Builders of machine tools and robots need a closed AC servo motor of 1 kW for a single axis, with a holding brake and an absolute encoder. The axis may hang on the motor, so it must stay put when the power goes. The control must know its position at switch-on, without a homing run. The motor is bolted on in place, with a key from behind the flange, among coolant spray and gearbox oil. Fitters must be able to change brake and encoder without opening the winding space.

We are a motor builder with a winding shop, machine tools, presses and a clean assembly room. Foundries, moulders, forges, sheet-metal, powder-metal and electronics firms supply us.

| Subject | Target or limit |
|---|---|
| Output | 1 kW at 2,000 rpm, continuous (4.78 N m) |
| Peak torque, top speed | 14.4 N m, 3,000 rpm |
| Shaft loads | 980 N across, at the middle of the usable length; 490 N inward |
| Amplifier | 200 V three-phase, 6 A continuous, 18 A peak |
| Brake | holds 8.3 N m unpowered; 24 V DC, at most 1 A; play at the shaft at most 1.5 degrees |
| Encoder | at least 10,000 positions a turn; whole turns counted on a 3.6 V battery; 5 V, serial line |
| Machine's face | 130 mm square; bore 110 H7, 4 mm deep; four M8 threads on a 145 mm circle |
| Shaft end | plain, 24 h6, 50 mm usable, ending 55 mm from the face |
| Flange run-out | 0.10 mm (IEC 60072) |
| Length behind the face | 325 mm |
| Height above the axis | 125 mm |
| Mass | 17 kg |
| Connections | M20 gland for power; receptacle MS3102A20-29P for signals |
| Surroundings | air to 40 °C, IP65 |
| Volume | 3,000 a year |
| Works cost | 450 euros |

**Design reasoning**

Positions are in mm from the mounting face, counted toward the rear.

**1. What the shaft loads ask**

The 980 N acts 30 mm in front of the face. With bearing centres at 16.5 and 206, the front bearing carries 980 × 236/189.5 = 1,220 N and the rear one 240 N. So the front bearing is the larger (6205) and also takes the thrust. The rear one (6204) slides in its bore under a wave washer, so that the shaft can grow.

**2. Spend the length on cheap magnets**

The limit of 325 mm leaves room for a long core, 114 mm with a 76 mm bore. Rated torque then needs a shear of only 4.78/(2π × 0.0374² × 0.114) = 4.8 kPa at the rotor's surface, which ferrite can give. Neodymium, with about twice the flux, would save some 55 mm that nobody asks for, at a higher price. The cost aim decides for ferrite.

- The rotor has eight poles on three sintered cores, each turned 1.67 degrees against the next. Eight poles and 36 slots cog every 5 degrees, and the three steps cancel that.
- At 3,000 rpm a 30 g magnet pulls outward with 0.03 × 0.0335 × 314² = 99 N. The magnets are glued and banded with glass tape. The running gap is 0.6 mm.
- The winding should give about 0.85 N m an ampere when warm, an estimate to be tested. Peak torque then takes 14.4/0.85 = 17 A.

**3. A wall that keeps coolant out**

The bare lamination stack could be the housing, and would save a part. But it has 227 joints between sheets, all in the coolant. I put the core in an extruded aluminium frame between two cast brackets, which leaves two seams to seal. Iron would weigh about 2.7 times as much.

The extrusion also gives the corner recesses for the flange bolts. Their wall lies 8 mm from the bolt's axis, and an M8 socket head needs 6.5.

The frame is shrunk on with 0.095 to 0.24 mm of interference. Should the frame reach 100 °C and the core 110 °C, expansion would take 0.09 of that. A 3 mm round key, half in the core and half in the frame, therefore carries the peak torque: 14.4/0.06 = 240 N.

**4. A front bearing clamped from outside**

Inward thrust passes from a circlip through the bearing to a steel retainer behind it. The rotor blocks any key from the rear, so three M6 screws draw the retainer up from the front, with bonded seals under their heads. A lip seal faces the gearbox oil.

For the run-out, the flange's face, spigot and corners are turned in one set-up. The bearing seat is then bored with the bracket held on those corners.

**5. The brake behind the rear wall**

A brake between flange and core would mean pulling the rotor to change it. Behind the rear bracket it is built up on the shaft under a cover, and its coil unplugs at the wall.

- Six springs of 14 N/mm, compressed 5.8 mm, give 490 N. On two faces at 33.2 mm mean radius, with friction of 0.35, they hold 490 × 0.35 × 2 × 0.0332 = 11.4 N m.
- The coil must pull the armature in against up to 510 N. It should give about 700 N when hot, to be tested.
- Collars of 7.8 mm hold the plate off the magnet. Less the 3.6 mm armature and the 4 mm disc, they leave a gap of 0.2 mm without adjustment.
- The disc slides on a square hub with ground flats, to keep the play small.

**6. An encoder that ignores the shaft's growth**

A disc straight on the motor shaft, read from the housing, is the cheapest way. But over the 210 mm of aluminium from the front bearing's seat to the brake, steel and aluminium differ by 210 × 11·10⁻⁶ × 80 = 0.18 mm when hot, nearly half of the 0.4 mm reading gap. So the encoder has two small bearings of its own. A flat spring keeps its housing from turning and gives way along the shaft.

A glass disc with three tracks of 512, 511 and 496 lines gives the angle at switch-on. A magnet and two low-power sensors count turns on the battery. Sealed bearings, an O-ring and a foam-seated cap keep the brake's dust out.

**7. Getting the cables in**

A drawn steel box sits on a neck of the rear bracket. Its joint slopes 25 degrees, so the wall with the cable entry is deep and the opposite side is low, which leaves the terminal screws open to a driver.

- Phase leads of 1.25 mm² and the brake's leads rise through a sleeve to a six-pole strip. They enter it from behind, and the mouths toward the entry stay free.
- Earth has its own screw in the casting. Toothed washers bond box and lid.
- An eight-core lead joins encoder and receptacle, with slack to lift the cover.
- The winding's thermal switch sits in reinforced insulation, because its pair leaves with the signals.

**8. Tools that 3,000 a year can pay for**

- Brackets and cover: gravity die cast in A356. A pressure die of this size costs far more.
- Encoder housing: small, with many bosses, so pressure die cast.
- Frame: sawn from extrusion, then bored.
- Laminations: 228 a motor, from a progressive die.
- Rotor cores and brake hub: pressed and sintered.
- Brake plates, disc and retainer: laser cut, with no press tool.
- Shaft, brake body and collars: turned from bar.
- Box and lid: laser blanks, drawn.
- Encoder cap and emitter holder: moulded.
- Bought: bearings, seals, magnets, linings, glass disc, connectors, terminal strip and screws.

**Order of assembly**

1. Bond the stack, insulate, wind and varnish it. Heat the frame to 150 °C, drop the core in and push in the key.
2. Press the cores on the shaft; glue, band and balance. Add retainer, bearings and circlip.
3. Put the rotor into the front bracket, tighten the retainer and press in the seal.
4. Add the wound frame, the rear bracket and four M6 tie bolts.
5. Stand the motor on its flange. Fit magnet, springs, collars, armature, disc, hub and plate, in that order.
6. Fit the encoder, built aside in clean air. Store the pole angle.
7. Fit the cover, then the terminal box, leads and lid.

For service, four screws free the cover. The encoder comes off first, then the brake. A new encoder needs its pole angle stored again, with the motor uncoupled from the axis, since the rotor must then turn freely with the brake open. Before either comes off, a hanging axis must be pinned or propped on the machine, as nothing in the motor holds it once the brake is out or open. I make this the first step of the service pages in the motor's manual, ahead of the cover's screws.

**Check against the brief**

| Target | Verdict |
|---|---|
| 1 kW at 2,000 rpm | to be tested; 4.78/0.85 = 5.6 A of 6 A |
| 14.4 N m peak | to be tested; 17 A of 18 A |
| 3,000 rpm on 200 V | to be tested |
| Shaft loads | strength met, about 29 MPa nominal at the circlip groove, or 116 with a notch factor of 4, against some 250 for C45 in rotating bending; see bearing life below |
| Brake torque | to be tested on run-in linings; by calculation it holds 8.3 N m down to a friction of 0.26 |
| Brake current | met, 24/29 = 0.83 A of 1 A |
| Brake play | met, about 0.9 degrees of 1.5: 0.5 at hub and key, 0.4 at the armature's notches |
| Encoder | met by layout, 16,384 positions for 10,000; accuracy to be tested |
| Machine's face, shaft end, connections | met: spigot 110 h7, 3 mm high; 9 mm holes on 145 mm; shaft 24 h6, 50 mm usable of 55; 20.3 mm hole for the gland; MS3102A20-29P |
| Flange run-out | to be tested; estimated at 0.09 mm |
| Length | met, 292 mm of 325 mm |
| Height above the axis | met, 113 mm of 125 mm |
| Mass | met by estimate, about 14 kg of 17 kg |
| 40 °C air | not met by the encoder's plugs, see below; the rest to be tested, winding estimated at 100 °C |
| IP65 | to be tested |
| Brake and encoder changed from the rear | met, both lie behind the rear wall, which stays on |
| 3,000 a year | 12 motors a working day: met by the dies, with 12 shots and 2,736 sheets; winding and assembly hours are still to be worked out |
| 450 euros | not costed, parts and labour must be priced before release; ferrite, gravity dies and laser blanks serve it |

Trade-offs that I accept, except for the bearing life and the encoder's plugs:

- With both shaft loads at their limit all the time, the front bearing sees about 1.47 kN. It lasts (14.8/1.47)³ million turns, about 8,500 h at 2,000 rpm. The brief names no life, so the buyer must say whether that is enough. A larger bearing would push the retainer's ears, now 2.5 mm inside the coil ends, into them, unless the core moves back into the 33 mm of spare length.
- The frame hardly grips the core when hot, and relies on the key.
- The brake's gap cannot be reset as the linings wear. The widest gap that the coil still closes must be found, as it sets when to change the disc.
- The encoder sits beside a 20 W coil and may reach 115 °C, so its chips and emitter are of the 125 °C grade. That is above the catalogue limit of its small cable plugs, JST GH. Before release, plugs and board sockets must be changed for a series rated for 125 °C, which may take more room on the board. The model still has the JST GH plugs and their sockets.
- Neither encoder board has edges for a conveyor, so both are ordered in panels with rails.

design.py (build123d, millimetres) builds the pieces and their assembly, and ends with product, the parts list, where each made piece names the folder of its shop programs. Its other words: bodies: what moves as one, the first standing still; joins: how the copies of a body hold; joints: a tree, each at 0 in the pose drawn; after: joints that move first; stops: copies that meet at the end of a range; springs: their two ends; cables: drawn only; order: each copy with the way it comes from, and how far; show: about six seconds of the product at work; stands: false if it is held, hung or bolted down; mounted: what a wall, door or bench holds; in_place: wound, tied or threaded where it sits; yearly: how many are made in a year; spec: the ratings, loads, sizes and flows of such a product; drives: what moves each axis; tools: tool points with their payload; tolerances: datums, sizes and fits that matter, by piece. Part 1 of 3:

FILE: design.py
"""AC servo motor, 1 kW at 2000 rpm, on a 130 mm flange, with a holding brake and an optical encoder.

The shaft runs along x from the flange face to the rear. Round pieces are drawn about their own z, which
is that axis, with their y upward; angles about it count from their x, the far side of the motor.
"""

import functools
import math

from build123d import *


# ---------------------------------------------------------------- shared sizes
COARSE = {2: 0.4, 2.5: 0.45, 3: 0.5, 4: 0.7, 5: 0.8, 6: 1}  # ISO 261 pitches
CLEAR = {2: 2.2, 2.5: 2.9, 3: 3.4, 4: 4.5, 5: 5.5, 6: 6.6}  # ISO 273 clearance holes
STOCK, FINE_STOCK = 1.2, 0.6  # left for the lathe on gravity and on pressure die castings
BLEND = 1.5  # in the castings' inside corners
DRAFT, CORE_DRAFT, PIN_DRAFT = 1, 1.5, 2
LEAD_IN = 0.5
EDGE_BREAK = 0.4  # on the housing's cut edges that a hand meets
DOWEL_D, DOWEL_L, DOWEL_DRILL, DOWEL_PLAY = 2, 6, 1.9, 0.05  # ISO 2338 m6, in reamed holes
PILOT_PLAY, COVER_PLAY = 0.04, 0.08  # off the diameter of a small spigot, and of the cover's
REGISTER_PLAY = 0.01  # off the brackets' registers; the frame's ends open further when it is shrunk onto the core
JOURNAL_GRIP, SEAT_PLAY = 0.01, 0.01  # the main bearings' fits, k5 and H7
GASKET_T, GASKET_GAP = 1, 0.8  # the receptacle's, free and squeezed
SEAL_RING_T, SEAL_RING_LIP = 1, 0.15  # bonded seals under the screws that reach the inside
RETAINER_SEAL, COVER_SEAL = (6.7, 8, 10), (5.7, 6.8, 9)  # their lip, and their steel ring's bore and outside

# ---------------------------------------------------------------- flange: 130 square, spigot 110 h7, four M8 bolts on 145
FLANGE, FLANGE_T, FLANGE_CLIP, FLANGE_R = 130, 10, 165, 2  # its corners are turned with the spigot, and centre the piece for the bearing's seat
FLANGE_PCD, FLANGE_HOLE = 145, 9
SPIGOT_D, SPIGOT_H, RECESS_D = 110, 3, 100
BOSS_D, BOSS_H, SCALLOP_D = 54, 2, 17.5  # the seal's boss is scalloped round the retainer's screws
HEIGHT = FLANGE / 2  # of the axis above the floor

# ---------------------------------------------------------------- square body
FRONT_L, FRAME_L, REAR_L, COVER_L = 42, 123, 54, 73
REAR_X = FRONT_L + FRAME_L
COVER_X = REAR_X + REAR_L
LOBE_W, LOBE_R, HOLLOW_R = 82, 7, 12  # each flat, its rounded edges, and the recess between two flats
FRAME_W, LAND_W, BELLY_D, BELLY_R = 128.6, 43, 129, 6
REAR_DRAFT = 0.75
TIE_R, TIE_ANGLE, TIE_M, TIE_L = 66, 29.5, 6, 180
TIE_SINK_D, TIE_SINK, TIE_THREAD = 11, 8, 13
FRAME_HOLE = 7  # ISO 273 coarse: the extruded holes stray 0.3 from the turned bore
POCKET_D = 9  # cored into the lobes to thin them
PIN_D, PIN_L, PIN_HOLE = 4, 16, 4.1  # ISO 8752 pins that clock the brackets
ROOM_D, REGISTER_H, FRONT_REGISTER = 113, 4, 118
END_WALL, RIB_T, RIB_H, BOSS_L = 5, 4, 8, 14
RELIEF = (2, 0.3)  # width and depth of the groove at the shoulder that the core stops on

# ---------------------------------------------------------------- bearings and seal
FRONT_BEARING = (25, 52, 15, 33.6)  # 6205: bore, outside, width, inner ring
REAR_BEARING = (20, 47, 14, 28.6)  # 6204
ENCODER_BEARING = (15, 24, 5, 17.9)  # 6802, sealed on both sides
FRONT_BEARING_X, REAR_BEARING_X = 9, 199
SEAL_OD, SEAL_W, SEAL_X = 40, 7, -1  # DIN 3760 A 25 x 40 x 7
WAIST_D, WAIST_T, SHOULDER_D = 36, 1, 45  # the rib behind the seal, and the rim that bears on the outer ring
FRONT_HUB_D, REAR_HUB_D, REAR_HUB_Z = 61, 56, 33
RETAINER_PCD, RETAINER_M, RETAINER_SINK_D, RETAINER_SINK = 64, 6, 14, 7
RETAINER_D, RETAINER_EAR, RETAINER_T, RETAINER_NIP = 62, 13, 6, 0.2
RETAINER_X = FRONT_BEARING_X + FRONT_BEARING[2]
WAVE_OD, WAVE_ID, WAVE_T, WAVE_H = 46.6, 39.2, 0.6, 2.2
WAVE_SEAT = REAR_BEARING_X + REAR_BEARING[2] + WAVE_H - REAR_X

# ---------------------------------------------------------------- stator
CORE_D, CORE_BORE, SHEET_T, SHEETS, BOND = 120, 76, 0.5, 228, 0.06
CORE_L = SHEETS * SHEET_T
CORE_X = FRONT_L + (FRAME_L - CORE_L) / 2
SLOTS, TOOTH_W, SLOT_MOUTH, TIP_H = 36, 3, 2.2, 0.8
SLOT_R0, SLOT_R1, SLOT_CORNER = 39.8, 53.5, 1
CORE_GRIP = 0.15  # the frame is shrunk on at 150 C; it still grips with itself at 100 C and the core at 110
FRAME_BAND, CORE_BAND = [-0.035, 0], [-0.055, 0.055]  # of the frame's bores (M7), and of the core's stamped outside
CORE_KEY_D, NOTCH_D = 3, 3.1  # a round key, half in the core and half in the frame, clocks the core and takes its torque at any heat
LINER_T, CUFF = 0.25, 2
HEAD_ID, HEAD_OD, HEAD_GAP, HEAD_L, HEAD_R = 82, 108, 3, 22, 5
THERMAL = (15, 7, 4)
THERMAL_ANGLE = 33
SWITCH_SLEEVE_T, SWITCH_SLEEVE_OUT = 0.5, 6  # reinforced insulation (IEC 61800-5-1), which overlaps the sheath of the switch's lead

# ---------------------------------------------------------------- rotor
POLES, SEGMENTS, SKEW = 8, 3, 1.67  # the steps of skew together cancel one cogging period of 5 degrees
SEGMENT_L = CORE_L / SEGMENTS
YOKE_D, YOKE_BORE, YOKE_GRIP = 60, 30, 0.05  # about H7/s6; this fit alone carries the torque
YOKE_HOLE, YOKE_PCD, YOKE_RIB_W, YOKE_RIB_H = 5, 45, 2.4, 1.5  # the pressing fixture sets poles and skew by the holes, from the shaft's keyway
MAGNET_T, MAGNET_ARC, BAND_T = 7, 40, 0.4
PUTTY_D, PUTTY_H, PUTTY_R = 5, 2, 26

# ---------------------------------------------------------------- brake
BRAKE_D, BRAKE_L, BRAKE_BORE, NOSE_D, NOSE_H = 94, 20, 30, 36, 2
COIL_ID, COIL_OD, COIL_DEPTH = 48, 75, 16
BRAKE_PCD, BRAKE_M, BRAKE_THREAD, BRAKE_NOTCH = 85, 4, 12, 9
AIR_GAP, PLATE_T, PLATE_BORE = 0.2, 3.6, 48
ARMATURE_BORE = 38  # it covers the inner pole: 700 N of pull with the coil hot, against 510 N of the springs
DISC_D, DISC_WEB, DISC_RELIEF, LINING_ID, LINING_T = 74, 1.5, 0.6, 58, 1.25
DISC_T = DISC_WEB + 2 * LINING_T  # ground to this on both linings once they are bonded; LINING_T includes the adhesive
LINING_STOCK = 0.2
DISC_BAND, COLLAR_BAND, ARMATURE_BAND = 0.02, 0.02, 0.01  # plus or minus, on the three thicknesses that set the air gap
DISC_PLAY, KEY_PLAY, HUB_FIT = 0.08, 0.01, 0.01  # on the square, the key and the shaft: together 0.5 degrees of backlash
COLLAR_D, COLLAR_M, COLLAR_THREAD, COLLAR_PLAY = 7, 3, 10, 0.3
COLLAR_L = AIR_GAP + PLATE_T + DISC_T
SPRING_D, SPRING_WIRE, SPRING_COILS, SPRING_FREE = 6, 1.1, 9, 22  # 14 N/mm: 6 x 82 N on two faces hold the rated 8.3 N m from a friction of 0.26, and 11.4 at 0.35
SPRING_HOLE, SPRING_DEPTH = 6.3, 16
HUB_SQUARE, HUB_D, HUB_T, HUB_NECK, HUB_L, HUB_BORE, HUB_PLAY = 35, 45, 7.1, 28, 16, 18, 0.2
HUB_CHAMFER, HUB_TAPER_D, HUB_TAPER_L = 0.6, 33.6, 4  # the taper centres the disc, and the chamfer turns it onto the square
KEY_B, KEY_L, KEY_T1, KEY_T2 = 6, 14, 3.5, 2.8  # DIN 6885 A
COIL_LEAD_Z, COIL_LEAD_ANGLE, COIL_LEAD_D = 15, 75, 4  # the coil's leads leave through the rim, and plug into a socket in the rear wall
COIL_SLEEVE_T, COIL_SLEEVE_L, COIL_SLEEVE_OUT = 0.3, 10.5, 1.5  # lines their hole, and is potted with the coil
WALL_HOLE_R, WALL_HOLE_D, BRAKE_SOCKET_ANGLE = 51, 6, 105
BRAKE_SOCKET, BRAKE_PLUG, BRAKE_PLUG_Z, BRAKE_PITCH = (6, 8, 7), (4.2, 6.2, 7), 2, 2.5
ARMATURE_X = COVER_X + BRAKE_L + AIR_GAP
PLATE_X = COVER_X + BRAKE_L + COLLAR_L
HUB_END = PLATE_X + PLATE_T

# ---------------------------------------------------------------- rear cover
COVER_D, COVER_R, COVER_WALL = 126, 4, 4
FLAT_W, FLAT_Z = 115, 13  # the far flat mirrors the near one
COVER_SEAT, COVER_RING_ID, COVER_RING_H = 119, 110, 7
O_RING_ID, O_RING_CORD, O_GROOVE_D, O_GROOVE_W, O_GROOVE_Z = 115, 2, 115.8, 2.65, 2
COVER_PCD, COVER_M, COVER_THREAD, COVER_SINK_D, COVER_SINK = 103, 5, 11.5, 10, 7
SPOT_FACE_D = 9.5  # seats of the cover screws' seals
THERMAL_LEAD_ANGLE = 63  # its hole in the rear wall passes the plug
PRY_W, PRY_H, PRY_R, PRY_ANGLE = 10, 2.5, 61, 45  # two opposite notches in the rim, to lever the cover off its O-ring
PAD_W, PAD_Z, PAD_FOOT, PAD_TOP, PAD_HOLE, PAD_THREAD = 41.5, 52, 53, 69.5, 30.5, 7
# receptacle MS3102A, shell 20, thread 1 1/4-18 UNEF
MS_FLANGE, MS_T, MS_PITCH, MS_M, MS_HOLE = 38.1, 3.2, 29.4, 3, 3.2
MS_D, MS_H, MS_BORE, MS_BACK_D, MS_BACK, MS_LEAD, MS_CUPS = 31.75, 18.5, 25.4, 28, 10, 1.41, 5
MS_RIB = (27, 2)  # holds the insert in the shell
RATING, RATING_T, RATING_X = (32, 31), 0.5, 263
LABEL, LABEL_T, LABEL_X = (10, 20), 0.2, 156

# ---------------------------------------------------------------- encoder
POST_L, LEAF_T = 6, 0.3
LEAF_PCD, LEAF_W, LEAF_EYE, WING_W, LEAF_M, LEAF_THREAD = 46, 3, 7.5, 8, 3, 6.5
LEAF_BOSS_H = 8.5  # closes the leaf screws' holes off from the disc's room
ENCODER_X = HUB_END + POST_L + LEAF_T
ENCODER_D, ENCODER_ID, ENCODER_H, FLOOR_Z, FLOOR_T = 72, 63.5, 12, 1.5, 3
LIP_D, LIP_H, NEST_D, NEST_SHOULDER, NEST_GATE = 68.6, 4.5, 30, 21, 2  # the die fills through the bearings' shoulder
SHIM_D, SHIM_T = 23.9, 0.2  # between the bearings' outer rings, so that the inner rings can be preloaded toward each other
NEST_Z = ENCODER_H - 2 * ENCODER_BEARING[2] - SHIM_T
DUST_RING_ID, DUST_RING_CORD, DUST_GROOVE_D, DUST_GROOVE_W, DUST_GROOVE_Z = 66, 1.5, 66.4, 2, 9  # the O-ring between housing and holder
NEST_BORE, QUILL_SEAT = ENCODER_BEARING[1] + 0.03, ENCODER_BEARING[0] - 0.03  # the bearings' thin rings are bonded, not pressed
STUB_D, STUB_X, STUB_L, STUB_M, STUB_THREAD = 10, 255, 12, 4, 11
DRIVE_R, DRIVE_OUT, DRIVE_SLOT_L = 6.6, 2, 2.5  # a dowel in the shaft's shoulder enters a slot in the encoder's shaft, and clocks the disc to the magnets
TABLE_D, TABLE_Z, TABLE_SHOULDER, QUILL_D, QUILL_PLAY, QUILL_Z = 24, 12.5, 17.5, 12, 0.02, 18  # the quill is the disc's pilot
GLASS_D, GLASS_T, TRACK_R, LINES = 50, 1.1, 22, 512  # a pitch of 0.27
TURN_MAGNET_D, TURN_MAGNET_T = 18, 3
HOLDER_WALL, HOLDER_Z, HOLDER_PLAY, HOLDER_POST, HOLDER_RIB = 1.6, 22, 0.3, 5.6, 1.2
BLOCK_W, BLOCK_H, BRIDGE_T = 8.5, 5.5, 2
BOARD_T, BOARD_HOLE, BOARD_PCD, BOARD_M, BOARD_SCREW_HOLE, BOARD_THREAD = 1.6, 12, 60, 2.5, 2.7, 6.5
DETECTOR_D, DETECTOR_W, DETECTOR_EDGE, DETECTOR_T = 63.5, 35, 16, 1  # it lies on the housing's turned face
DETECTOR_M, DETECTOR_THREAD, DETECTOR_SCREW_R, DETECTOR_ANGLE, DETECTOR_DOWEL = 2, 5, 29, 28, (20, 7.2)  # its screws stand outside the disc
SENSOR_H, READ_GAP = 0.9, 0.4
GLASS_Z = ENCODER_H + DETECTOR_T + SENSOR_H + READ_GAP
HEADER_R, HEADER_PINS, HEADER_PITCH, HEADER_PIN, HEADER_HOLE = 28.5, 8, 1.27, 0.4, 0.65
HEADER_W, HEADER_SOCKET_H, HEADER_MATE = 2.1, 4.4, 3.3
LED_D, LED_L, LED_RIM, LED_RIM_T, LED_LIFT, LED_PITCH, LED_LEAD, LED_HOLE = 4.7, 5.2, 5.4, 0.5, 0.4, 2.54, 0.45, 0.7  # TO-46
CAP_D, CAP_T, CAP_ROOM, CAP_EAR, CAP_FOOT, CAP_HOLE = 51, 1.5, 3, 7.5, 5.2, 10  # a blind grommet closes the hole over the bolt
CAP_GAP, CAP_GASKET_T, CAP_GASKET_W = 1, 1.5, 3  # the cap's feet stand on the board, and leave the foam squeezed by a third
SOCKET_R, SOCKET_PITCH, SOCKET_DEEP, SOCKET_H, PLUG_END = 31.5, 1.25, 4.1, 4.3, 4.4  # JST GH, side entry
SIGNAL_POLES, SIGNAL_ANGLE, THERMAL_POLES = 8, 270, 2
BOARD_X = ENCODER_X + HOLDER_Z
CAP_X = BOARD_X + BOARD_T

# ---------------------------------------------------------------- shaft: 24 h6 x 50
SHAFT_D, SHAFT_OUT, SHAFT_USE, SHAFT_CHAMFER = 24, 55, 50, 1
CENTRE_D, CENTRE_PILOT, CENTRE_DEPTH = 5.3, 2.5, 6  # DIN 332 A 2.5
NECK_D, SHAFT_COLLAR_D, SHAFT_COLLAR_L, TAIL_D, RELIEF_D = 30, 34, 5, 26, 19.6
CLIP_T, CLIP_SLOT = 1.2, 1.3  # DIN 471
FRONT_CLIP = (23.9, 3, 4.4, 4.2)  # groove, width, lugs, gap
HUB_CLIP = (17, 2.4, 3.9, 3.6)

# ---------------------------------------------------------------- terminal box; box and lid are drawn on their sloping joint
NECK, NECK_R, NECK_Z, NECK_FOOT, NECK_TOP, NECK_HOLE = (45, 37), 5, 29, 60, 72, 14
SEAT, SEAT_R, SEAT_Y, SEAT_H = (29.5, 35), 2.5, -1.25, 1  # the bare land that the box is screwed to, along and across
BOX_GASKET_T, BOX_GASKET_W, BOX_GASKET_PLAY = 1.5, 3.1, 0.15  # a foam ring round the land, squeezed by a third
SLEEVE_T, SLEEVE_L, SLEEVE_OUT = 0.5, 20, 2.5  # lines the leads' hole and stands out of it
BOX_X, BOX_Y, BOX_Z, SLOPE = REAR_X + NECK_Z, -7, 158, 25
FLOOR = HEIGHT + NECK_TOP
BOX_T, BOX_W, BOX_R, BOX_FLOOR_R, BOX_DIE_R, BOX_SIDE_DRAFT = 1.5, 64, 7, 5, 2, 4
BOX_HIGH, BOX_HIGH_DRAFT, BOX_LOW, BOX_LOW_DRAFT = 26, 3, 31, 20
RIM, RIM_R, RIM_PLAY, HOOK_SLIDE, TONGUE_W = 78, 7, 0.5, 1.8, 18
LID_T, LID_BEND, LID_LIP, LID_LIP_END = 1.2, 1.2, 2.8, 1  # the lip is deepest at the hook
LID_POST, LID_GASKET_T = 4, 4  # the lid is screwed down onto two clinched posts, which set the foam's squeeze
LID_GAP = LID_POST - BOX_T
LID_W, LID_R, LID_FOOT_R, LID_SIDE_DRAFT = 68, 10, 1.5, 3
LID_LOW, LID_LOW_DRAFT, LID_HIGH, LID_TOP, LID_FALL = 35.5, 33, 27, 17.5, 21
LID_M, LID_SCREW, CLINCH_D = 3, (31, 31), 4.2
ENTRY_D, ENTRY_DOWN = 20.3, 15.7  # the machine's M20 gland (24 across flats, cable to 13) with its sealing washer replaces the blind grommet
BOX_M, BOX_THREAD, STRIP_M, STRIP_THREAD, STRIP_POST = 4, 10, 2.5, 5.5, 12
BOX_SCREWS, EARTH, STRIP_Y = [(-11, -4), (11, -4)], (10, 10), -15  # along and across the motor from the neck's middle
STRIP_POLES, STRIP_PITCH, STRIP_W, STRIP_H, STRIP_TUBE, STRIP_SY = 6, 8, 16.5, 13, 4.4, 4.2
STRIP_MID, STRIP_DECK = 3.4, 6.4
STRIP_POSTS = [(-STRIP_PITCH, STRIP_Y), (STRIP_PITCH, STRIP_Y)]
STRIP_Z = FLOOR + BOX_T + STRIP_POST
LEAD_Y, LEAD_LOOP = 2.5, 6.3  # the motor's leads rise in a row in the neck, and loop up behind the strip
RING_T, RING_L, RING_BARREL = 0.8, 18.3, 4
TOOTHED = {3: (3.2, 6, 0.4), 4: (4.3, 8, 0.5)}  # DIN 6797 A: bore, outside, thickness; the teeth cut through paint, and earth lid and box
LOCK_D, LOCK_W, LOCK_T = 7.6, 1.5, 0.9  # DIN 127 B

UP, DOWN = (Align.CENTER, Align.CENTER, Align.MIN), (Align.CENTER, Align.CENTER, Align.MAX)


# ================================================================ helpers
def tan(degrees):
    return math.tan(math.radians(degrees))


def polar(r, degrees):
    return r * math.cos(math.radians(degrees)), r * math.sin(math.radians(degrees))


def circle(diameter, count, start):
    return [polar(diameter / 2, start + 360 * k / count) for k in range(count)]


def lift(points, z):
    return [(x, y, z) for x, y in points]


def under(points, z):
    """Places on a face that looks toward -z."""
    return [Location((x, y, z), (180, 0, 0)) for x, y in points]


def on_top(points, y, z):
    """Places on a face that looks up (+y), counted along and across the motor from z."""
    return [Plane((across, y, z + along), x_dir=(0, 0, 1), z_dir=(0, 1, 0)).location for along, across in points]


def outline(points, plane=Plane.XZ):
    """A closed sketch; a third number rounds that corner."""
    with BuildSketch(plane) as sketch:
        with BuildLine():
            Polyline(*[p[:2] for p in points], close=True)
        make_face()
        for p in points:
            if len(p) > 2:
                fillet(sketch.vertices().sort_by_distance((p[0], p[1], 0))[0], p[2])
    return sketch.sketch


def tap_drill(m):
    return round(m - COARSE[m], 2)


def drill_depth(m, thread):
    return thread + 3 * COARSE[m]


def drilled(d, depth):
    """A blind hole down from z = 0, with the drill's point."""
    with BuildPart() as hole:
        revolve(outline([(0, 0), (d / 2, 0), (d / 2, -depth), (0, -depth - d / 2 / tan(59))]), Axis.Z)
    return hole.part


def tapped(m, thread):
    with BuildPart() as hole:
        add(drilled(tap_drill(m), drill_depth(m, thread)))
        Cylinder(m / 2, thread, align=DOWN)
    return hole.part


def reamed(depth):
    """A dowel's blind hole."""
    with BuildPart() as hole:
        add(drilled(DOWEL_DRILL, depth + 1))
        Cylinder(DOWEL_D / 2, depth + 0.5, align=DOWN)
    return hole.part


def cored(d, depth, draft=PIN_DRAFT):
    """What a die's pin leaves, down from z = 0."""
    with BuildPart() as hole:
        Cone(d / 2 - depth * tan(draft), d / 2, depth, align=DOWN)
    return hole.part


def ridges(part):
    """The sharp edges that stand out of a solid; on a core they are the casting's inside corners."""
    sides = {}
    for face in part.faces():
        for edge in face.edges():
            sides.setdefault(edge, []).append((face.normal_at(edge @ 0.5), edge % 0.5))
    return ShapeList(edge for edge, ((normal, way), *other) in sides.items() if other and normal.cross(other[0][0]).dot(way) > 0.15)


def rims(part, z):
    """The outlines of the flat faces at that height, the longest last."""
    return ShapeList(face.outer_wire() for face in part.faces().filter_by(Plane.XY).filter_by_position(Axis.Z, z - 0.01, z + 0.01)).sort_by(SortBy.LENGTH)


def rounds(part, d, z):
    """The circles and arcs of that diameter at that height."""
    return part.edges().filter_by(GeomType.CIRCLE).filter_by(lambda e: abs(2 * e.radius - d) < 0.01 and abs(e.arc_center.Z - z) < 0.01)


def lobed(width, plane=Plane.XY):
    """The body's section: four flats with a recess for the flange bolt between each two."""
    shrink = (FLANGE - width) / 2
    with BuildSketch(plane) as section:
        Rectangle(width, LOBE_W - 2 * shrink)
        Rectangle(LOBE_W - 2 * shrink, width)
        fillet(section.vertices().group_by(lambda v: round(math.hypot(v.X, v.Y)))[0], HOLLOW_R + shrink)
        fillet(section.vertices().group_by(lambda v: round(math.hypot(v.X, v.Y)))[-1], LOBE_R - shrink)
    return section.sketch


TIES = circle(2 * TIE_R, 4, TIE_ANGLE)
PIN, *POCKETS = circle(2 * TIE_R, 4, -TIE_ANGLE)
FLANGE_BOLTS = circle(FLANGE_PCD, 4, 45)
RETAINER_SCREWS = circle(RETAINER_PCD, 3, 90)
BRAKE_SCREWS = circle(BRAKE_PCD, 3, 90)
COLLARS = circle(BRAKE_PCD, 3, 60)
SPRINGS = circle(BRAKE_PCD, 3, 0) + circle(BRAKE_PCD, 3, 30)
WINGS = circle(BRAKE_PCD, 2, 135)
LEAF_SCREWS = circle(LEAF_PCD, 2, 45)
BOARD_SCREWS = circle(BOARD_PCD, 3, 0)
DETECTOR_SCREWS = [polar(DETECTOR_SCREW_R, 180 + side * DETECTOR_ANGLE) for side in (-1, 1)]
DETECTOR_DOWELS = [(-DETECTOR_DOWEL[0], side * DETECTOR_DOWEL[1]) for side in (-1, 1)]
DRIVE_DOWEL, CORE_KEY = (0, -DRIVE_R), (0, -CORE_D / 2)
LED_LEADS = [(-TRACK_R, side * LED_PITCH / 2) for side in (-1, 1)]
HEADER_LEADS = [(-HEADER_R, ((HEADER_PINS - 1) / 2 - k) * HEADER_PITCH) for k in range(HEADER_PINS)]
COVER_SCREWS = circle(COVER_PCD, 4, 45)
WALL_SOCKET, THERMAL_LEAD = WALL_HOLES = [polar(WALL_HOLE_R, angle) for angle in (BRAKE_SOCKET_ANGLE, THERMAL_LEAD_ANGLE)]
COIL_LEAD = Plane((*polar(BRAKE_D / 2, COIL_LEAD_ANGLE), COIL_LEAD_Z), z_dir=(*polar(1, COIL_LEAD_ANGLE), 0))
COIL_LEAD_L = (BRAKE_D - COIL_OD) / 2 + 1
MS_SCREWS = [(a * MS_PITCH / 2, b * MS_PITCH / 2) for a, b in ((1, 1), (-1, 1), (-1, -1), (1, -1))]
MS_PINS = circle(18, 11, 0) + circle(9, 5, 18) + [(0, 0)]
LID_SCREWS = [(side * LID_SCREW[0], LID_SCREW[1]) for side in (-1, 1)]
FRONT_HUB_Z = RETAINER_X - RETAINER_NIP
WAIST_Z = SEAL_X + SEAL_W
NECK_DEEP = NECK_TOP - ROOM_D / 2 + 4
NECK_FACE = Plane(on_top([(0, 0)], NECK_TOP, NECK_Z)[0])


# ================================================================ housing
def lugs(width):
    """Bosses for the cover's screws, each tied to the wall."""
    with BuildSketch() as plan:
        with PolarLocations(COVER_PCD / 2 + width, len(COVER_SCREWS), 45):
            SlotCenterToCenter(2 * width, width)
    return plan.sketch


def front_room():
    """The room for the coil ends, round the bearing's hub with its ribs and bosses."""
    top, hub = FRONT_L + REGISTER_H + STOCK, FRONT_HUB_Z + STOCK
    with BuildPart() as room:
        revolve(outline([(0, top), (0, hub), (FRONT_HUB_D / 2, hub), (FRONT_HUB_D / 2 + (hub - END_WALL) * tan(PIN_DRAFT), END_WALL),
                         (ROOM_D / 2 - (top - END_WALL) * tan(CORE_DRAFT), END_WALL), (ROOM_D / 2, top)]), Axis.Z)
        with BuildSketch(Plane.XY.offset(END_WALL - 1)):
            with PolarLocations((FRONT_HUB_D + ROOM_D) / 4, 6, 30):
                Rectangle((ROOM_D - FRONT_HUB_D) / 2 + 2, RIB_T)
        extrude(amount=RIB_H + 1, taper=3, mode=Mode.SUBTRACT)
        with Locations(lift(RETAINER_SCREWS, 1)):
            Cone(RETAINER_SINK_D / 2 + 3.5, RETAINER_SINK_D / 2 + 3, RETAINER_SINK + 3, align=UP, mode=Mode.SUBTRACT)
            Cone(RETAINER_EAR / 2 + 0.8, RETAINER_EAR / 2, hub - 1, align=UP, mode=Mode.SUBTRACT)
        fillet(ridges(room.part).filter_by_position(Axis.Z, 0, hub), BLEND)
    return room.part


@functools.cache
def front_casting():
    """The front bracket as it leaves the die, which parts at the flange face; the seal's bore is cast solid, and feeds the hub."""
    hub, seat = FRONT_HUB_Z + STOCK, FRONT_BEARING[1] / 2 - STOCK
    with BuildPart() as casting:
        Box(FLANGE_CLIP, FLANGE_CLIP, FLANGE_T, align=UP)
        extrude(lobed(FLANGE), amount=FRONT_L + STOCK, taper=DRAFT)
        fillet(casting.faces().filter_by(Plane.XY).sort_by(Axis.Z)[1].inner_wires()[0].edges(), 2)
        with BuildSketch() as flange:
            Rectangle(FLANGE, FLANGE)
            Rectangle(FLANGE_CLIP + 2 * STOCK, FLANGE_CLIP + 2 * STOCK, rotation=45, mode=Mode.INTERSECT)
            fillet(flange.vertices(), FLANGE_R)
        extrude(amount=FRONT_L + STOCK, taper=DRAFT, mode=Mode.INTERSECT)
        extrude(flange.sketch, amount=-STOCK)
        with Locations((0, 0, FRONT_L)):
            Cone(FRONT_REGISTER / 2 + 1.5 * STOCK, FRONT_REGISTER / 2 + STOCK, REGISTER_H + STOCK, align=UP)
        Cone(SPIGOT_D / 2 + STOCK, SPIGOT_D / 2 + 1.5 * STOCK, SPIGOT_H + STOCK, align=DOWN)
        # the recess inside the spigot, round the seal's boss
        revolve(outline([(0, -2 * SPIGOT_H), (0, -BOSS_H), (BOSS_D / 2, -BOSS_H, 0.5), (BOSS_D / 2 + 0.5, 0, BLEND),
                         (RECESS_D / 2 - 0.5, 0, BLEND), (RECESS_D / 2 + 0.5, -2 * SPIGOT_H)]), Axis.Z, mode=Mode.SUBTRACT)
        with Locations(RETAINER_SCREWS):
            Cone(SCALLOP_D / 2 + 1, SCALLOP_D / 2, SPIGOT_H, align=DOWN, mode=Mode.SUBTRACT)
        add(front_room(), mode=Mode.SUBTRACT)
        revolve(outline([(0, FRONT_BEARING_X + STOCK), (seat - 0.6, FRONT_BEARING_X + STOCK, BLEND), (seat, hub), (0, hub)]), Axis.Z, mode=Mode.SUBTRACT)
        with Locations(lift(POCKETS, FRONT_L + STOCK)):
            add(cored(POCKET_D, FRONT_L - FLANGE_T), mode=Mode.SUBTRACT)
    return casting.part


def make_front_bracket():
    spigot, register, top = (SPIGOT_D - PILOT_PLAY / 2) / 2, (FRONT_REGISTER - REGISTER_PLAY) / 2, FRONT_L + REGISTER_H
    seal, seat, rim, far = SEAL_OD / 2, (FRONT_BEARING[1] + SEAT_PLAY) / 2, FLANGE_CLIP / 2, FLANGE_CLIP
    recess = RECESS_D / 2 + EDGE_BREAK
    with BuildPart() as bracket:
        add(front_casting())
        revolve(outline([(recess - 1, 1 - SPIGOT_H), (recess, -SPIGOT_H), (spigot - LEAD_IN, -SPIGOT_H), (spigot, LEAD_IN - SPIGOT_H), (spigot, 0), (rim, 0),
                         (rim, FLANGE_T + 1), (far, FLANGE_T + 1), (far, -2 * SPIGOT_H), (recess - 1, -2 * SPIGOT_H)]),
                Axis.Z, mode=Mode.SUBTRACT)  # spigot, mounting face and corners
        revolve(outline([(0, top), (register - LEAD_IN, top), (register, top - LEAD_IN), (register, FRONT_L), (far, FRONT_L),
                         (far, top + 2), (0, top + 2)]), Axis.Z, mode=Mode.SUBTRACT)  # register for the frame
        revolve(outline([(0, -BOSS_H), (seal + LEAD_IN, -BOSS_H), (seal, SEAL_X), (seal, WAIST_Z), (WAIST_D / 2, WAIST_Z), (WAIST_D / 2, WAIST_Z + WAIST_T),
                         (SHOULDER_D / 2, WAIST_Z + WAIST_T), (SHOULDER_D / 2, FRONT_BEARING_X), (seat, FRONT_BEARING_X), (seat, FRONT_HUB_Z - LEAD_IN),
                         (seat + LEAD_IN, FRONT_HUB_Z), (ROOM_D / 2 - 10, FRONT_HUB_Z), (ROOM_D / 2 - 10, FRONT_L), (0, FRONT_L)]),
                Axis.Z, mode=Mode.SUBTRACT)  # seats of seal and bearing, H7
        with Locations(lift(FLANGE_BOLTS, 0)):
            Cylinder(FLANGE_HOLE / 2, FLANGE_T, align=UP, mode=Mode.SUBTRACT)
        with Locations(lift(RETAINER_SCREWS, RETAINER_SINK)):
            Cylinder(RETAINER_SINK_D / 2, RETAINER_SINK + BOSS_H, align=DOWN, mode=Mode.SUBTRACT)
            Cylinder(CLEAR[RETAINER_M] / 2, FRONT_HUB_Z, align=UP, mode=Mode.SUBTRACT)
        with Locations(lift(TIES, FRONT_L)):
            add(tapped(TIE_M, TIE_THREAD), mode=Mode.SUBTRACT)
        with Locations((*PIN, FRONT_L)):
            add(drilled(PIN_HOLE, PIN_L / 2 + 1), mode=Mode.SUBTRACT)
        for z in (0, FRONT_L):
            chamfer(rims(bracket, z)[-1].edges(), EDGE_BREAK)
        for d, z in ((FLANGE_CLIP, FLANGE_T), (FLANGE_HOLE, 0), (FLANGE_HOLE, FLANGE_T), (RETAINER_SINK_D, 0)):
            chamfer(rounds(bracket, d, z), EDGE_BREAK)
    return bracket.part


def frame_profile():
    """The extrusion's outside: four flats with a raised land each, and a belly in each recess."""
    step = (FLANGE - FRAME_W) / 2
    with BuildPart() as profile:
        with BuildSketch():
            add(lobed(FRAME_W))
            Circle(BELLY_D / 2)
            with PolarLocations(FLANGE / 2, 4):
                Polygon((-2 * step, -LAND_W / 2 - 2 * step), (0, -LAND_W / 2), (0, LAND_W / 2), (-2 * step, LAND_W / 2 + 2 * step), align=None)
        extrude(amount=FRAME_L)
        fillet(profile.edges().filter_by(Axis.Z).filter_by(lambda e: abs(math.hypot(e.center().X, e.center().Y) - BELLY_D / 2) < 0.01), BELLY_R)
    return profile.part


def key_groove():
    """Extruded in the bore, for the core's key."""
    with BuildSketch() as plan:
        with Locations(CORE_KEY):
            Circle(NOTCH_D / 2)
            Rectangle(NOTCH_D, NOTCH_D, align=(Align.CENTER, Align.MIN))
    return plan.sketch


def make_frame():
    front, core, shoulder = FRONT_REGISTER / 2, CORE_D / 2, CORE_X - FRONT_L
    with BuildPart() as frame:
        add(frame_profile())
        revolve(outline([(0, 0), (front + LEAD_IN, 0), (front, LEAD_IN), (front, shoulder), (core + RELIEF[1], shoulder),
                         (core + RELIEF[1], shoulder + RELIEF[0]), (core, shoulder + RELIEF[0]), (core, FRAME_L - LEAD_IN),
                         (core + LEAD_IN, FRAME_L), (0, FRAME_L)]), Axis.Z, mode=Mode.SUBTRACT)
        extrude(key_groove(), amount=FRAME_L, mode=Mode.SUBTRACT)
        with Locations(TIES + POCKETS):
            Cylinder(FRAME_HOLE / 2, FRAME_L, align=UP, mode=Mode.SUBTRACT)
        with Locations((*PIN, FRAME_L), *under([PIN], 0)):
            add(drilled(PIN_D, PIN_L / 2), mode=Mode.SUBTRACT)
        for z in (0, FRAME_L):
            chamfer(rims(frame, z)[-1].edges(), EDGE_BREAK)
    return frame.part


@functools.cache
def rear_room():
    """The rear bracket's inside, round the bearing's hub with its ribs and bosses."""
    mouth, floor, hub = -REGISTER_H - STOCK, REAR_L - END_WALL, REAR_HUB_Z - STOCK
    with BuildPart() as room:
        revolve(outline([(0, mouth), (0, hub), (REAR_HUB_D / 2, hub), (REAR_HUB_D / 2 + (floor - hub) * tan(PIN_DRAFT), floor),
                         (ROOM_D / 2 - (floor - mouth) * tan(CORE_DRAFT), floor), (ROOM_D / 2, mouth)]), Axis.Z)
        with BuildSketch(Plane.XY.offset(floor + 1)):
            with PolarLocations((REAR_HUB_D + ROOM_D) / 4, 3, 90):
                Rectangle((ROOM_D - REAR_HUB_D) / 2 + 2, RIB_T)
        extrude(amount=-RIB_H - 1, taper=3, mode=Mode.SUBTRACT)
        with Locations(lift(BRAKE_SCREWS, floor + 1)):
            Cone(BRAKE_M + 1, BRAKE_M + 1.6, BOSS_L, align=DOWN, mode=Mode.SUBTRACT)
        with BuildSketch(Plane.XY.offset(floor + 1)):
            add(lugs(2 * COVER_M + 1.2))
        extrude(amount=-BOSS_L, taper=PIN_DRAFT, mode=Mode.SUBTRACT)
        fillet(ridges(room.part).filter_by_position(Axis.Z, hub, REAR_L), BLEND)
    return room.part


@functools.cache
def rear_casting():
    """The rear bracket as it leaves the die, which parts at the cover's face; a slide forms the neck."""
    back, ring = REAR_L + STOCK, REAR_L + COVER_RING_H + STOCK
    seat, hub = REAR_BEARING[1] / 2 - STOCK, REAR_HUB_Z - STOCK
    with BuildPart() as casting:
        extrude(lobed(FLANGE, Plane.XY.offset(back)), amount=-REAR_L - 2 * STOCK, taper=REAR_DRAFT)
        Cone(CORE_D / 2 + STOCK, CORE_D / 2 + 1.5 * STOCK, REGISTER_H + STOCK, align=DOWN)
        revolve(outline([(COVER_RING_ID / 2 - 1.5 * STOCK, back), (COVER_RING_ID / 2 - STOCK, ring), (COVER_SEAT / 2 + STOCK, ring),
                         (COVER_SEAT / 2 + 1.5 * STOCK, back)]), Axis.Z)
        with BuildSketch(Plane((0, NECK_FOOT, NECK_Z), x_dir=(1, 0, 0), z_dir=(0, 1, 0))):
            RectangleRounded(*NECK, NECK_R)
        extrude(amount=NECK_TOP + STOCK - NECK_FOOT, taper=3)
        fillet(casting.edges(Select.NEW), BLEND)
        add(rear_room(), mode=Mode.SUBTRACT)
        # cored bores and holes
        revolve(outline([(0, hub), (seat, hub), (seat - 0.6, WAVE_SEAT - STOCK, BLEND), (0, WAVE_SEAT - STOCK)]), Axis.Z, mode=Mode.SUBTRACT)
        with Locations(on_top([(0, 0)], NECK_TOP + STOCK, NECK_Z)):
            add(cored(NECK_HOLE - 2 * STOCK, NECK_DEEP + STOCK, CORE_DRAFT), mode=Mode.SUBTRACT)
        with Locations(lift(TIES, back)):
            add(cored(TIE_SINK_D - 2 * STOCK, TIE_SINK, 3), mode=Mode.SUBTRACT)
        with Locations(under(TIES + POCKETS, -STOCK)):
            add(cored(POCKET_D, REAR_L - 2 * TIE_SINK, CORE_DRAFT), mode=Mode.SUBTRACT)
    return casting.part


def box_seat(more=0):
    """The land on the neck, grown all round by more."""
    with BuildSketch() as plan:
        with Locations((0, SEAT_Y)):
            RectangleRounded(SEAT[0] + 2 * more, SEAT[1] + 2 * more, SEAT_R + more)
    return plan.sketch


def make_rear_bracket():
    register, seat, ring = (CORE_D - REGISTER_PLAY) / 2, (REAR_BEARING[1] + SEAT_PLAY) / 2, (COVER_SEAT - COVER_PLAY) / 2
    top, groove, far = REAR_L + COVER_RING_H, REAR_L + O_GROOVE_Z, FLANGE_CLIP
    with BuildPart() as bracket:
        add(rear_casting())
        revolve(outline([(0, -REGISTER_H), (register - LEAD_IN, -REGISTER_H), (register, LEAD_IN - REGISTER_H), (register, 0), (far, 0),
                         (far, -2 * REGISTER_H), (0, -2 * REGISTER_H)]), Axis.Z, mode=Mode.SUBTRACT)  # register for the frame
        revolve(outline([(0, 0), (REAR_HUB_D / 2 + 2, 0), (REAR_HUB_D / 2 + 2, REAR_HUB_Z), (seat + LEAD_IN, REAR_HUB_Z), (seat, REAR_HUB_Z + LEAD_IN),
                         (seat, WAVE_SEAT), (NOSE_D / 2, WAVE_SEAT), (NOSE_D / 2, REAR_L - LEAD_IN), (NOSE_D / 2 + LEAD_IN, REAR_L),
                         (COVER_RING_ID / 2, REAR_L), (COVER_RING_ID / 2, top), (ring - LEAD_IN, top), (ring, top - LEAD_IN),
                         (ring, groove + O_GROOVE_W), (O_GROOVE_D / 2, groove + O_GROOVE_W), (O_GROOVE_D / 2, groove), (ring, groove), (ring, REAR_L),
                         (far, REAR_L), (far, top + 2), (0, top + 2)]), Axis.Z, mode=Mode.SUBTRACT)  # bearing seat, brake face, cover spigot
        with Locations(lift(TIES, REAR_L)):
            Cylinder(TIE_SINK_D / 2, TIE_SINK, align=DOWN, mode=Mode.SUBTRACT)
            Cylinder(CLEAR[TIE_M] / 2, REAR_L, align=DOWN, mode=Mode.SUBTRACT)
        with Locations(under([PIN], 0)):
            add(drilled(PIN_HOLE, PIN_L / 2 + 1), mode=Mode.SUBTRACT)
        for points, m, thread in ((BRAKE_SCREWS, BRAKE_M, BRAKE_THREAD), (COVER_SCREWS, COVER_M, COVER_THREAD)):
            with Locations(lift(points, REAR_L)):
                add(tapped(m, thread), mode=Mode.SUBTRACT)
        with Locations(lift(WALL_HOLES, REAR_L)):
            add(drilled(WALL_HOLE_D, END_WALL + 3), mode=Mode.SUBTRACT)
        with BuildSketch(NECK_FACE):
            Rectangle(NECK[1], NECK[0])
        extrude(amount=2 * STOCK, mode=Mode.SUBTRACT)
        with BuildSketch(NECK_FACE):
            Rectangle(NECK[1], NECK[0])
            add(box_seat(), mode=Mode.SUBTRACT)
        extrude(amount=-SEAT_H, mode=Mode.SUBTRACT)  # step for the gasket
        with Locations(NECK_FACE):
            Cylinder(NECK_HOLE / 2, NECK_DEEP, align=DOWN, mode=Mode.SUBTRACT)
        for points, m, thread in ((BOX_SCREWS + [EARTH], BOX_M, BOX_THREAD), (STRIP_POSTS, STRIP_M, STRIP_THREAD)):
            with Locations(on_top(points, NECK_TOP, NECK_Z)):
                add(tapped(m, thread), mode=Mode.SUBTRACT)
        for z in (0, REAR_L):
            chamfer(rims(bracket, z)[-1].edges(), EDGE_BREAK)
        chamfer(rounds(bracket, TIE_SINK_D, REAR_L), EDGE_BREAK)
    return bracket.part


def flat_plane(half, z):
    """The cover's flat on the near side, which leans in by the draft from z on."""
    return Plane((-half, 0, z), x_dir=(tan(DRAFT), 0, 1), z_dir=(-1, 0, tan(DRAFT)))


def flats(half, z):
    """What the two flats leave out."""
    side = [(half + 3 * COVER_WALL, z - COVER_WALL), (half, z, 2), (half - COVER_L * tan(DRAFT), z + COVER_L), (half + 3 * COVER_WALL, z + COVER_L)]
    with BuildPart() as cut:
        extrude(outline(side), amount=COVER_D / 2, both=True)
        mirror(about=Plane.YZ)
    return cut.part


@functools.cache
def cover_room():
    mouth, floor = COVER_SEAT / 2 - STOCK, COVER_L - COVER_WALL
    with BuildPart() as room:
        revolve(outline([(0, -STOCK), (mouth, -STOCK), (mouth - floor * tan(DRAFT), floor), (0, floor)]), Axis.Z)
        add(flats(FLAT_W / 2 - COVER_WALL, FLAT_Z - 3), mode=Mode.SUBTRACT)
        with BuildSketch(Plane.XY.offset(floor + 1)):
            add(lugs(COVER_SINK_D + 6.5))
        extrude(amount=-COVER_SINK - 1, taper=3, mode=Mode.SUBTRACT)
        fillet(ridges(room.part).filter_by_position(Axis.Z, floor - COVER_SINK - 1, COVER_L), BLEND)
    return room.part


def pry_notches():
    with BuildPart() as notches:
        with BuildSketch(Plane.XY.offset(PRY_H)):
            with PolarLocations(PRY_R + PRY_W / 2, 2, PRY_ANGLE):
                RectangleRounded(PRY_W, PRY_W, 1)
        extrude(amount=-PRY_H - 2 * STOCK, taper=-3)
    return notches.part


@functools.cache
def cover_casting():
    """The cover as it leaves the die, which parts at the mouth; a slide forms the receptacle's pad."""
    with BuildPart() as casting:
        revolve(outline([(0, -STOCK), (COVER_D / 2, -STOCK), (COVER_D / 2 - COVER_L * tan(DRAFT), COVER_L, COVER_R), (0, COVER_L)]), Axis.Z)
        add(flats(FLAT_W / 2, FLAT_Z), mode=Mode.SUBTRACT)
        with BuildSketch(Plane((0, PAD_FOOT, PAD_Z), x_dir=(1, 0, 0), z_dir=(0, 1, 0))):
            RectangleRounded(PAD_W, PAD_W, 3)
        extrude(amount=PAD_TOP - PAD_FOOT, taper=PIN_DRAFT)
        fillet(casting.edges(Select.NEW), BLEND)
        add(cover_room(), mode=Mode.SUBTRACT)
        add(pry_notches(), mode=Mode.SUBTRACT)
        with Locations(lift(COVER_SCREWS, COVER_L)):
            add(cored(COVER_SINK_D + 0.5, COVER_SINK - STOCK), mode=Mode.SUBTRACT)
        with Locations(on_top([(0, 0)], PAD_TOP, PAD_Z)):
            add(cored(PAD_HOLE, PAD_TOP - PAD_FOOT), mode=Mode.SUBTRACT)
    return casting.part


def make_rear_cover():
    seat, deep = COVER_SEAT / 2, COVER_RING_H + 0.5
    with BuildPart() as cover:
        add(cover_casting())
        revolve(outline([(0, deep), (seat, deep), (seat, 3 * LEAD_IN), (seat + LEAD_IN, 0), (COVER_D, 0), (COVER_D, -2), (0, -2)]),
                Axis.Z, mode=Mode.SUBTRACT)  # seat with a lead-in for the O-ring
        with Locations(lift(COVER_SCREWS, COVER_L)):
            Cylinder(SPOT_FACE_D / 2, COVER_SINK, align=DOWN, mode=Mode.SUBTRACT)
            Cylinder(CLEAR[COVER_M] / 2, 2 * COVER_SINK, align=DOWN, mode=Mode.SUBTRACT)
        with Locations(on_top(MS_SCREWS, PAD_TOP, PAD_Z)):
            add(tapped(MS_M, PAD_THREAD), mode=Mode.SUBTRACT)
    return cover.part


def make_bearing_retainer():
    with BuildPart() as retainer:
        with BuildSketch() as plan:
            Circle(RETAINER_D / 2)
            with Locations(RETAINER_SCREWS):
                Circle(RETAINER_EAR / 2)
            fillet(plan.vertices().filter_by(lambda v: abs(math.hypot(v.X, v.Y) - RETAINER_D / 2) < 0.01 and abs(v.Y) > 1), 5)
            Circle(SHOULDER_D / 2, mode=Mode.SUBTRACT)
            with Locations(RETAINER_SCREWS):
                Circle(RETAINER_M / 2, mode=Mode.SUBTRACT)
        extrude(amount=RETAINER_T)
    return retainer.part


# ================================================================ stator
def slot_corners(inset=0):
    """One side of a slot that lies along x, between teeth of even width."""
    half = lambda r: r * tan(180 / SLOTS) - TOOTH_W / 2 - inset
    return [(SLOT_R0 + inset, half(SLOT_R0 + inset)), (SLOT_R1 - inset, half(SLOT_R1 - inset), SLOT_CORNER - inset)]


def both_sides(side):
    return [(p[0], -p[1], *p[2:]) for p in side] + side[::-1]


SLOT = both_sides([(CORE_BORE / 2 - 1, SLOT_MOUTH / 2), (CORE_BORE / 2 + TIP_H, SLOT_MOUTH / 2), *slot_corners()])


def make_lamination():
    with BuildPart() as lamination:
        with BuildSketch():
            Circle((CORE_D + CORE_GRIP) / 2)
            Circle(CORE_BORE / 2, mode=Mode.SUBTRACT)
            with PolarLocations(0, SLOTS):
                add(outline(SLOT, Plane.XY), mode=Mode.SUBTRACT)
            with Locations(CORE_KEY):
                Circle(NOTCH_D / 2, mode=Mode.SUBTRACT)
        extrude(amount=SHEET_T)
    return lamination.part


def make_core_key():
    with BuildPart() as key:
        Cylinder(CORE_KEY_D / 2, CORE_L, align=UP)
    return key.part


def make_slot_liners():
    with BuildPart() as liners:
        with BuildSketch(Plane.XY.offset(-CUFF)):
            with PolarLocations(0, SLOTS):
                add(outline(both_sides(slot_corners(0.02)), Plane.XY))
                add(outline(both_sides(slot_corners(0.02 + LINER_T)), Plane.XY), mode=Mode.SUBTRACT)
        extrude(amount=CORE_L + 2 * CUFF)
    return liners.part


def make_winding():
    """Three phases in star, 36 coils of 12 turns of three wires, each round four teeth, with the coil ends laced into two rings; 0.85 N m an ampere when warm."""
    with BuildPart() as winding:
        with BuildSketch(Plane.XY.offset(-HEAD_GAP - HEAD_R - 1)):
            with PolarLocations(0, SLOTS):
                add(outline(both_sides(slot_corners(0.04 + LINER_T)), Plane.XY))
        extrude(amount=CORE_L + 2 * (HEAD_GAP + HEAD_R + 1))
        for z0, z1 in ((-HEAD_L, -HEAD_GAP), (CORE_L + HEAD_GAP, CORE_L + HEAD_L)):
            revolve(outline([(HEAD_ID / 2, z0, HEAD_R), (HEAD_OD / 2, z0, HEAD_R), (HEAD_OD / 2, z1, HEAD_R), (HEAD_ID / 2, z1, HEAD_R)]), Axis.Z)
    return winding.part


def make_thermal_switch():
    with BuildPart() as switch:
        Box(THERMAL[1], THERMAL[0], THERMAL[2], align=UP)
        fillet(switch.edges().filter_by(Axis.Y), 1)
    return switch.part

def make_switch_sleeve():
    """A pocket that is closed at one end."""
    (long, wide, high), wall = THERMAL, SWITCH_SLEEVE_T
    with BuildPart() as sleeve:
        with BuildSketch(Plane.XZ.offset(long / 2 + wall)):
            with Locations((0, high / 2 + wall)):
                RectangleRounded(wide + 2 * wall, high + 2 * wall, 1 + wall)
        extrude(amount=-long - wall - SWITCH_SLEEVE_OUT)
        with BuildSketch(Plane.XZ.offset(long / 2)):
            with Locations((0, high / 2 + wall)):
                RectangleRounded(wide + BOND, high + BOND, 1)
        extrude(amount=-long - SWITCH_SLEEVE_OUT, mode=Mode.SUBTRACT)
    return sleeve.part


# ================================================================ rotor
def shaft_steps():
    """Each diameter with the place where it ends, from the tip to the rear."""
    return [(SHAFT_D, SHAFT_USE - SHAFT_OUT), (FRONT_BEARING[0] + JOURNAL_GRIP, RETAINER_X), (NECK_D, CORE_X - SHAFT_COLLAR_L), (SHAFT_COLLAR_D, CORE_X),
            (YOKE_BORE + YOKE_GRIP, CORE_X + CORE_L), (TAIL_D, REAR_BEARING_X), (REAR_BEARING[0] + JOURNAL_GRIP, REAR_BEARING_X + REAR_BEARING[2] + 1),
            (RELIEF_D, HUB_END - HUB_L - HUB_PLAY), (HUB_BORE - HUB_FIT, STUB_X), (STUB_D - 0.02, STUB_X + STUB_L)]


def shaft_contour():
    """Radius and place of each corner; every step has a lead-in on its larger side."""
    steps = shaft_steps()
    points = [(SHAFT_D / 2 - SHAFT_CHAMFER, -SHAFT_OUT), (SHAFT_D / 2, SHAFT_CHAMFER - SHAFT_OUT)]
    for (d, z), (e, _) in zip(steps, steps[1:] + [(0, 0)]):
        step = abs(e - d) / 2
        edge = LEAD_IN if step > 1 else 0.2 if step > 0.6 else step  # a low shoulder keeps its face, a lower step is all lead-in
        if e > d:
            points += [(d / 2, z), (e / 2 - edge, z), (e / 2, z + edge)]
        else:
            points += [(d / 2, z - edge), (d / 2 - edge, z), (e / 2, z)]
    return [p for k, p in enumerate(points) if not k or math.dist(p, points[k - 1]) > 1e-6]


CLIP_GROOVES = [(FRONT_CLIP[0], FRONT_BEARING_X - CLIP_SLOT), (HUB_CLIP[0], HUB_END)]


def make_shaft():
    with BuildPart() as shaft:
        revolve(outline([(0, -SHAFT_OUT), *shaft_contour()]), Axis.Z)
        for d, z in CLIP_GROOVES:
            revolve(outline([(d / 2, z), (d, z), (d, z + CLIP_SLOT), (d / 2, z + CLIP_SLOT)]), Axis.Z, mode=Mode.SUBTRACT)
        with Locations(under([(0, 0)], -SHAFT_OUT)):
            add(drilled(CENTRE_PILOT, CENTRE_DEPTH), mode=Mode.SUBTRACT)
        with Locations((0, 0, STUB_X + STUB_L)):
            add(tapped(STUB_M, STUB_THREAD), mode=Mode.SUBTRACT)  # for the encoder's bolt
        with Locations((*DRIVE_DOWEL, STUB_X)):
            add(reamed(DOWEL_L - DRIVE_OUT), mode=Mode.SUBTRACT)
        with Locations((0, 0, STUB_X + STUB_L), *under([(0, 0)], -SHAFT_OUT)):
            Cone(0, CENTRE_D / 2, CENTRE_D / 2 / tan(30), align=DOWN, mode=Mode.SUBTRACT)
        with BuildSketch(Plane((0, HUB_BORE / 2 - KEY_T1, HUB_END - HUB_L / 2), x_dir=(0, 0, 1), z_dir=(0, 1, 0))):
            SlotOverall(KEY_L, KEY_B)
        extrude(amount=KEY_B, mode=Mode.SUBTRACT)
    return shaft.part


def yoke_outline():
    with BuildSketch() as plan:
        Circle(YOKE_D / 2)
        with PolarLocations(YOKE_D / 2, POLES, 180 / POLES):
            RectangleRounded(2 * YOKE_RIB_H, YOKE_RIB_W, 0.5)  # ribs that space the magnets
    return plan.sketch


def make_rotor_core():
    bore = YOKE_BORE / 2
    with BuildPart() as core:
        extrude(yoke_outline(), amount=SEGMENT_L)
        with Locations(circle(YOKE_PCD, POLES, 0)):
            Cylinder(YOKE_HOLE / 2, SEGMENT_L, align=UP, mode=Mode.SUBTRACT)
        revolve(outline([(0, 0), (bore + 2 * LEAD_IN, 0), (bore, 2 * LEAD_IN), (bore, SEGMENT_L), (0, SEGMENT_L)]), Axis.Z, mode=Mode.SUBTRACT)
    return core.part


def make_magnet():
    inner, outer = (YOKE_D + BOND) / 2, YOKE_D / 2 + MAGNET_T
    with BuildPart() as magnet:
        revolve(outline([(inner, 0.1), (outer, 0.1), (outer, SEGMENT_L - 0.1), (inner, SEGMENT_L - 0.1)], Plane.XZ.rotated((0, 0, -MAGNET_ARC / 2))),
                Axis.Z, MAGNET_ARC)
    return magnet.part


def make_magnet_band():
    with BuildPart() as band:
        Cylinder(YOKE_D / 2 + MAGNET_T + BAND_T, CORE_L, align=UP)
        Cylinder(YOKE_D / 2 + MAGNET_T, CORE_L, align=UP, mode=Mode.SUBTRACT)
    return band.part


def make_balance_weight():
    with BuildPart() as putty:
        Cylinder(PUTTY_D / 2, PUTTY_H, align=UP)
        fillet(putty.edges().sort_by(Axis.Z)[-1], 0.7 * PUTTY_H)
    return putty.part


# ================================================================ brake
def make_brake_body():
    bore, nose, rim, floor = BRAKE_BORE / 2, (NOSE_D - PILOT_PLAY) / 2, BRAKE_D / 2, BRAKE_L - COIL_DEPTH
    with BuildPart() as body:
        revolve(outline([(bore, -NOSE_H), (nose - LEAD_IN, -NOSE_H), (nose, LEAD_IN - NOSE_H), (nose, 0), (rim - LEAD_IN, 0), (rim, LEAD_IN),
                         (rim, BRAKE_L), (COIL_OD / 2, BRAKE_L), (COIL_OD / 2, floor), (COIL_ID / 2, floor), (COIL_ID / 2, BRAKE_L), (bore, BRAKE_L)]), Axis.Z)
        with Locations(BRAKE_SCREWS):
            Cylinder(CLEAR[BRAKE_M] / 2, BRAKE_L, align=UP, mode=Mode.SUBTRACT)
        with Locations(lift(SPRINGS, BRAKE_L)):
            Cylinder(SPRING_HOLE / 2, SPRING_DEPTH, align=DOWN, mode=Mode.SUBTRACT)
        with Locations(lift(COLLARS, BRAKE_L)):
            add(tapped(COLLAR_M, COLLAR_THREAD), mode=Mode.SUBTRACT)
        with Locations(COIL_LEAD):
            Cylinder(COIL_LEAD_D / 2, COIL_LEAD_L, align=DOWN, mode=Mode.SUBTRACT)
    return body.part


def make_brake_coil():
    with BuildPart() as coil:
        Cylinder((COIL_OD - 2 * BOND) / 2, COIL_DEPTH - 1, align=UP)
        Cylinder((COIL_ID + 2 * BOND) / 2, COIL_DEPTH - 1, align=UP, mode=Mode.SUBTRACT)
        fillet(coil.edges().filter_by(GeomType.CIRCLE), 1)
    return coil.part


def make_coil_sleeve():
    with BuildPart() as sleeve:
        Cylinder((COIL_LEAD_D - BOND) / 2, COIL_SLEEVE_L, align=DOWN)
        Hole(COIL_LEAD_D / 2 - COIL_SLEEVE_T)
    return sleeve.part


def make_brake_spring():
    with BuildPart() as spring:
        Cylinder(SPRING_D / 2, SPRING_DEPTH + AIR_GAP, align=UP)
        Cylinder(SPRING_D / 2 - SPRING_WIRE, SPRING_DEPTH + AIR_GAP, align=UP, mode=Mode.SUBTRACT)
    return spring.part


def notched(bore, *notches):
    """A brake plate's ring, with open notches (places, width) in its rim."""
    with BuildSketch() as plan:
        Circle(BRAKE_D / 2)
        for points, width in notches:
            for x, y in points:
                with Locations(Location((x, y), math.degrees(math.atan2(y, x)))):
                    Circle(width / 2, mode=Mode.SUBTRACT)
                    Rectangle(width, width, align=(Align.MIN, Align.CENTER), mode=Mode.SUBTRACT)
        Circle(bore / 2, mode=Mode.SUBTRACT)
    return plan.sketch


def make_armature():
    with BuildPart() as armature:
        extrude(notched(ARMATURE_BORE, (BRAKE_SCREWS, BRAKE_NOTCH), (COLLARS, COLLAR_D + COLLAR_PLAY)), amount=PLATE_T)
    return armature.part


def make_brake_plate():
    with BuildPart() as plate:
        extrude(notched(PLATE_BORE, (BRAKE_SCREWS, BRAKE_NOTCH)), amount=PLATE_T)
        with Locations(lift(COLLARS, PLATE_T)):
            CounterSinkHole(CLEAR[COLLAR_M] / 2, 1.12 * COLLAR_M, counter_sink_angle=90)  # ISO 10642
        with Locations(lift(WINGS, PLATE_T)):
            Hole(LEAF_M / 2)
    return plate.part


def make_brake_collar():
    with BuildPart() as collar:
        Cylinder(COLLAR_D / 2, COLLAR_L, align=UP)
        chamfer(collar.edges().sort_by(Axis.Z)[-1], 0.3)
        Hole(CLEAR[COLLAR_M] / 2)
    return collar.part


def hub_square(play=0, relief=0):
    with BuildSketch() as plan:
        Rectangle(HUB_SQUARE + play, HUB_SQUARE + play, rotation=45)
        Rectangle(HUB_D + relief, HUB_D + relief, mode=Mode.INTERSECT)
        fillet(plan.vertices(), 1.5)
    return plan.sketch


def keyed_bore(stock=0):
    with BuildSketch() as plan:
        Circle(HUB_BORE / 2 - stock)
        Rectangle(KEY_B + KEY_PLAY - 2 * stock, HUB_BORE / 2 + KEY_T2 - stock, align=(Align.CENTER, Align.MIN))
    return plan.sketch


def hub_pressing(stock=0):
    """Drawn from its square end, with that stock on the flats and in the bore."""
    with BuildPart() as hub:
        extrude(hub_square(stock), amount=-HUB_T)
        chamfer(hub.faces().sort_by(Axis.Z)[0].edges(), HUB_CHAMFER)
        with Locations((0, 0, -HUB_T)):
            Cone(HUB_NECK / 2 + 0.3, HUB_TAPER_D / 2, HUB_TAPER_L, align=DOWN)
        Cylinder(HUB_NECK / 2, HUB_L, align=DOWN)
        extrude(keyed_bore(stock), amount=-HUB_L, mode=Mode.SUBTRACT)
        with Locations((0, 0, -HUB_L)):
            Cone(HUB_BORE / 2 + 0.3, HUB_BORE / 2 - 0.7, 1, align=UP, mode=Mode.SUBTRACT)
    return hub.part


def make_brake_hub():
    return hub_pressing()
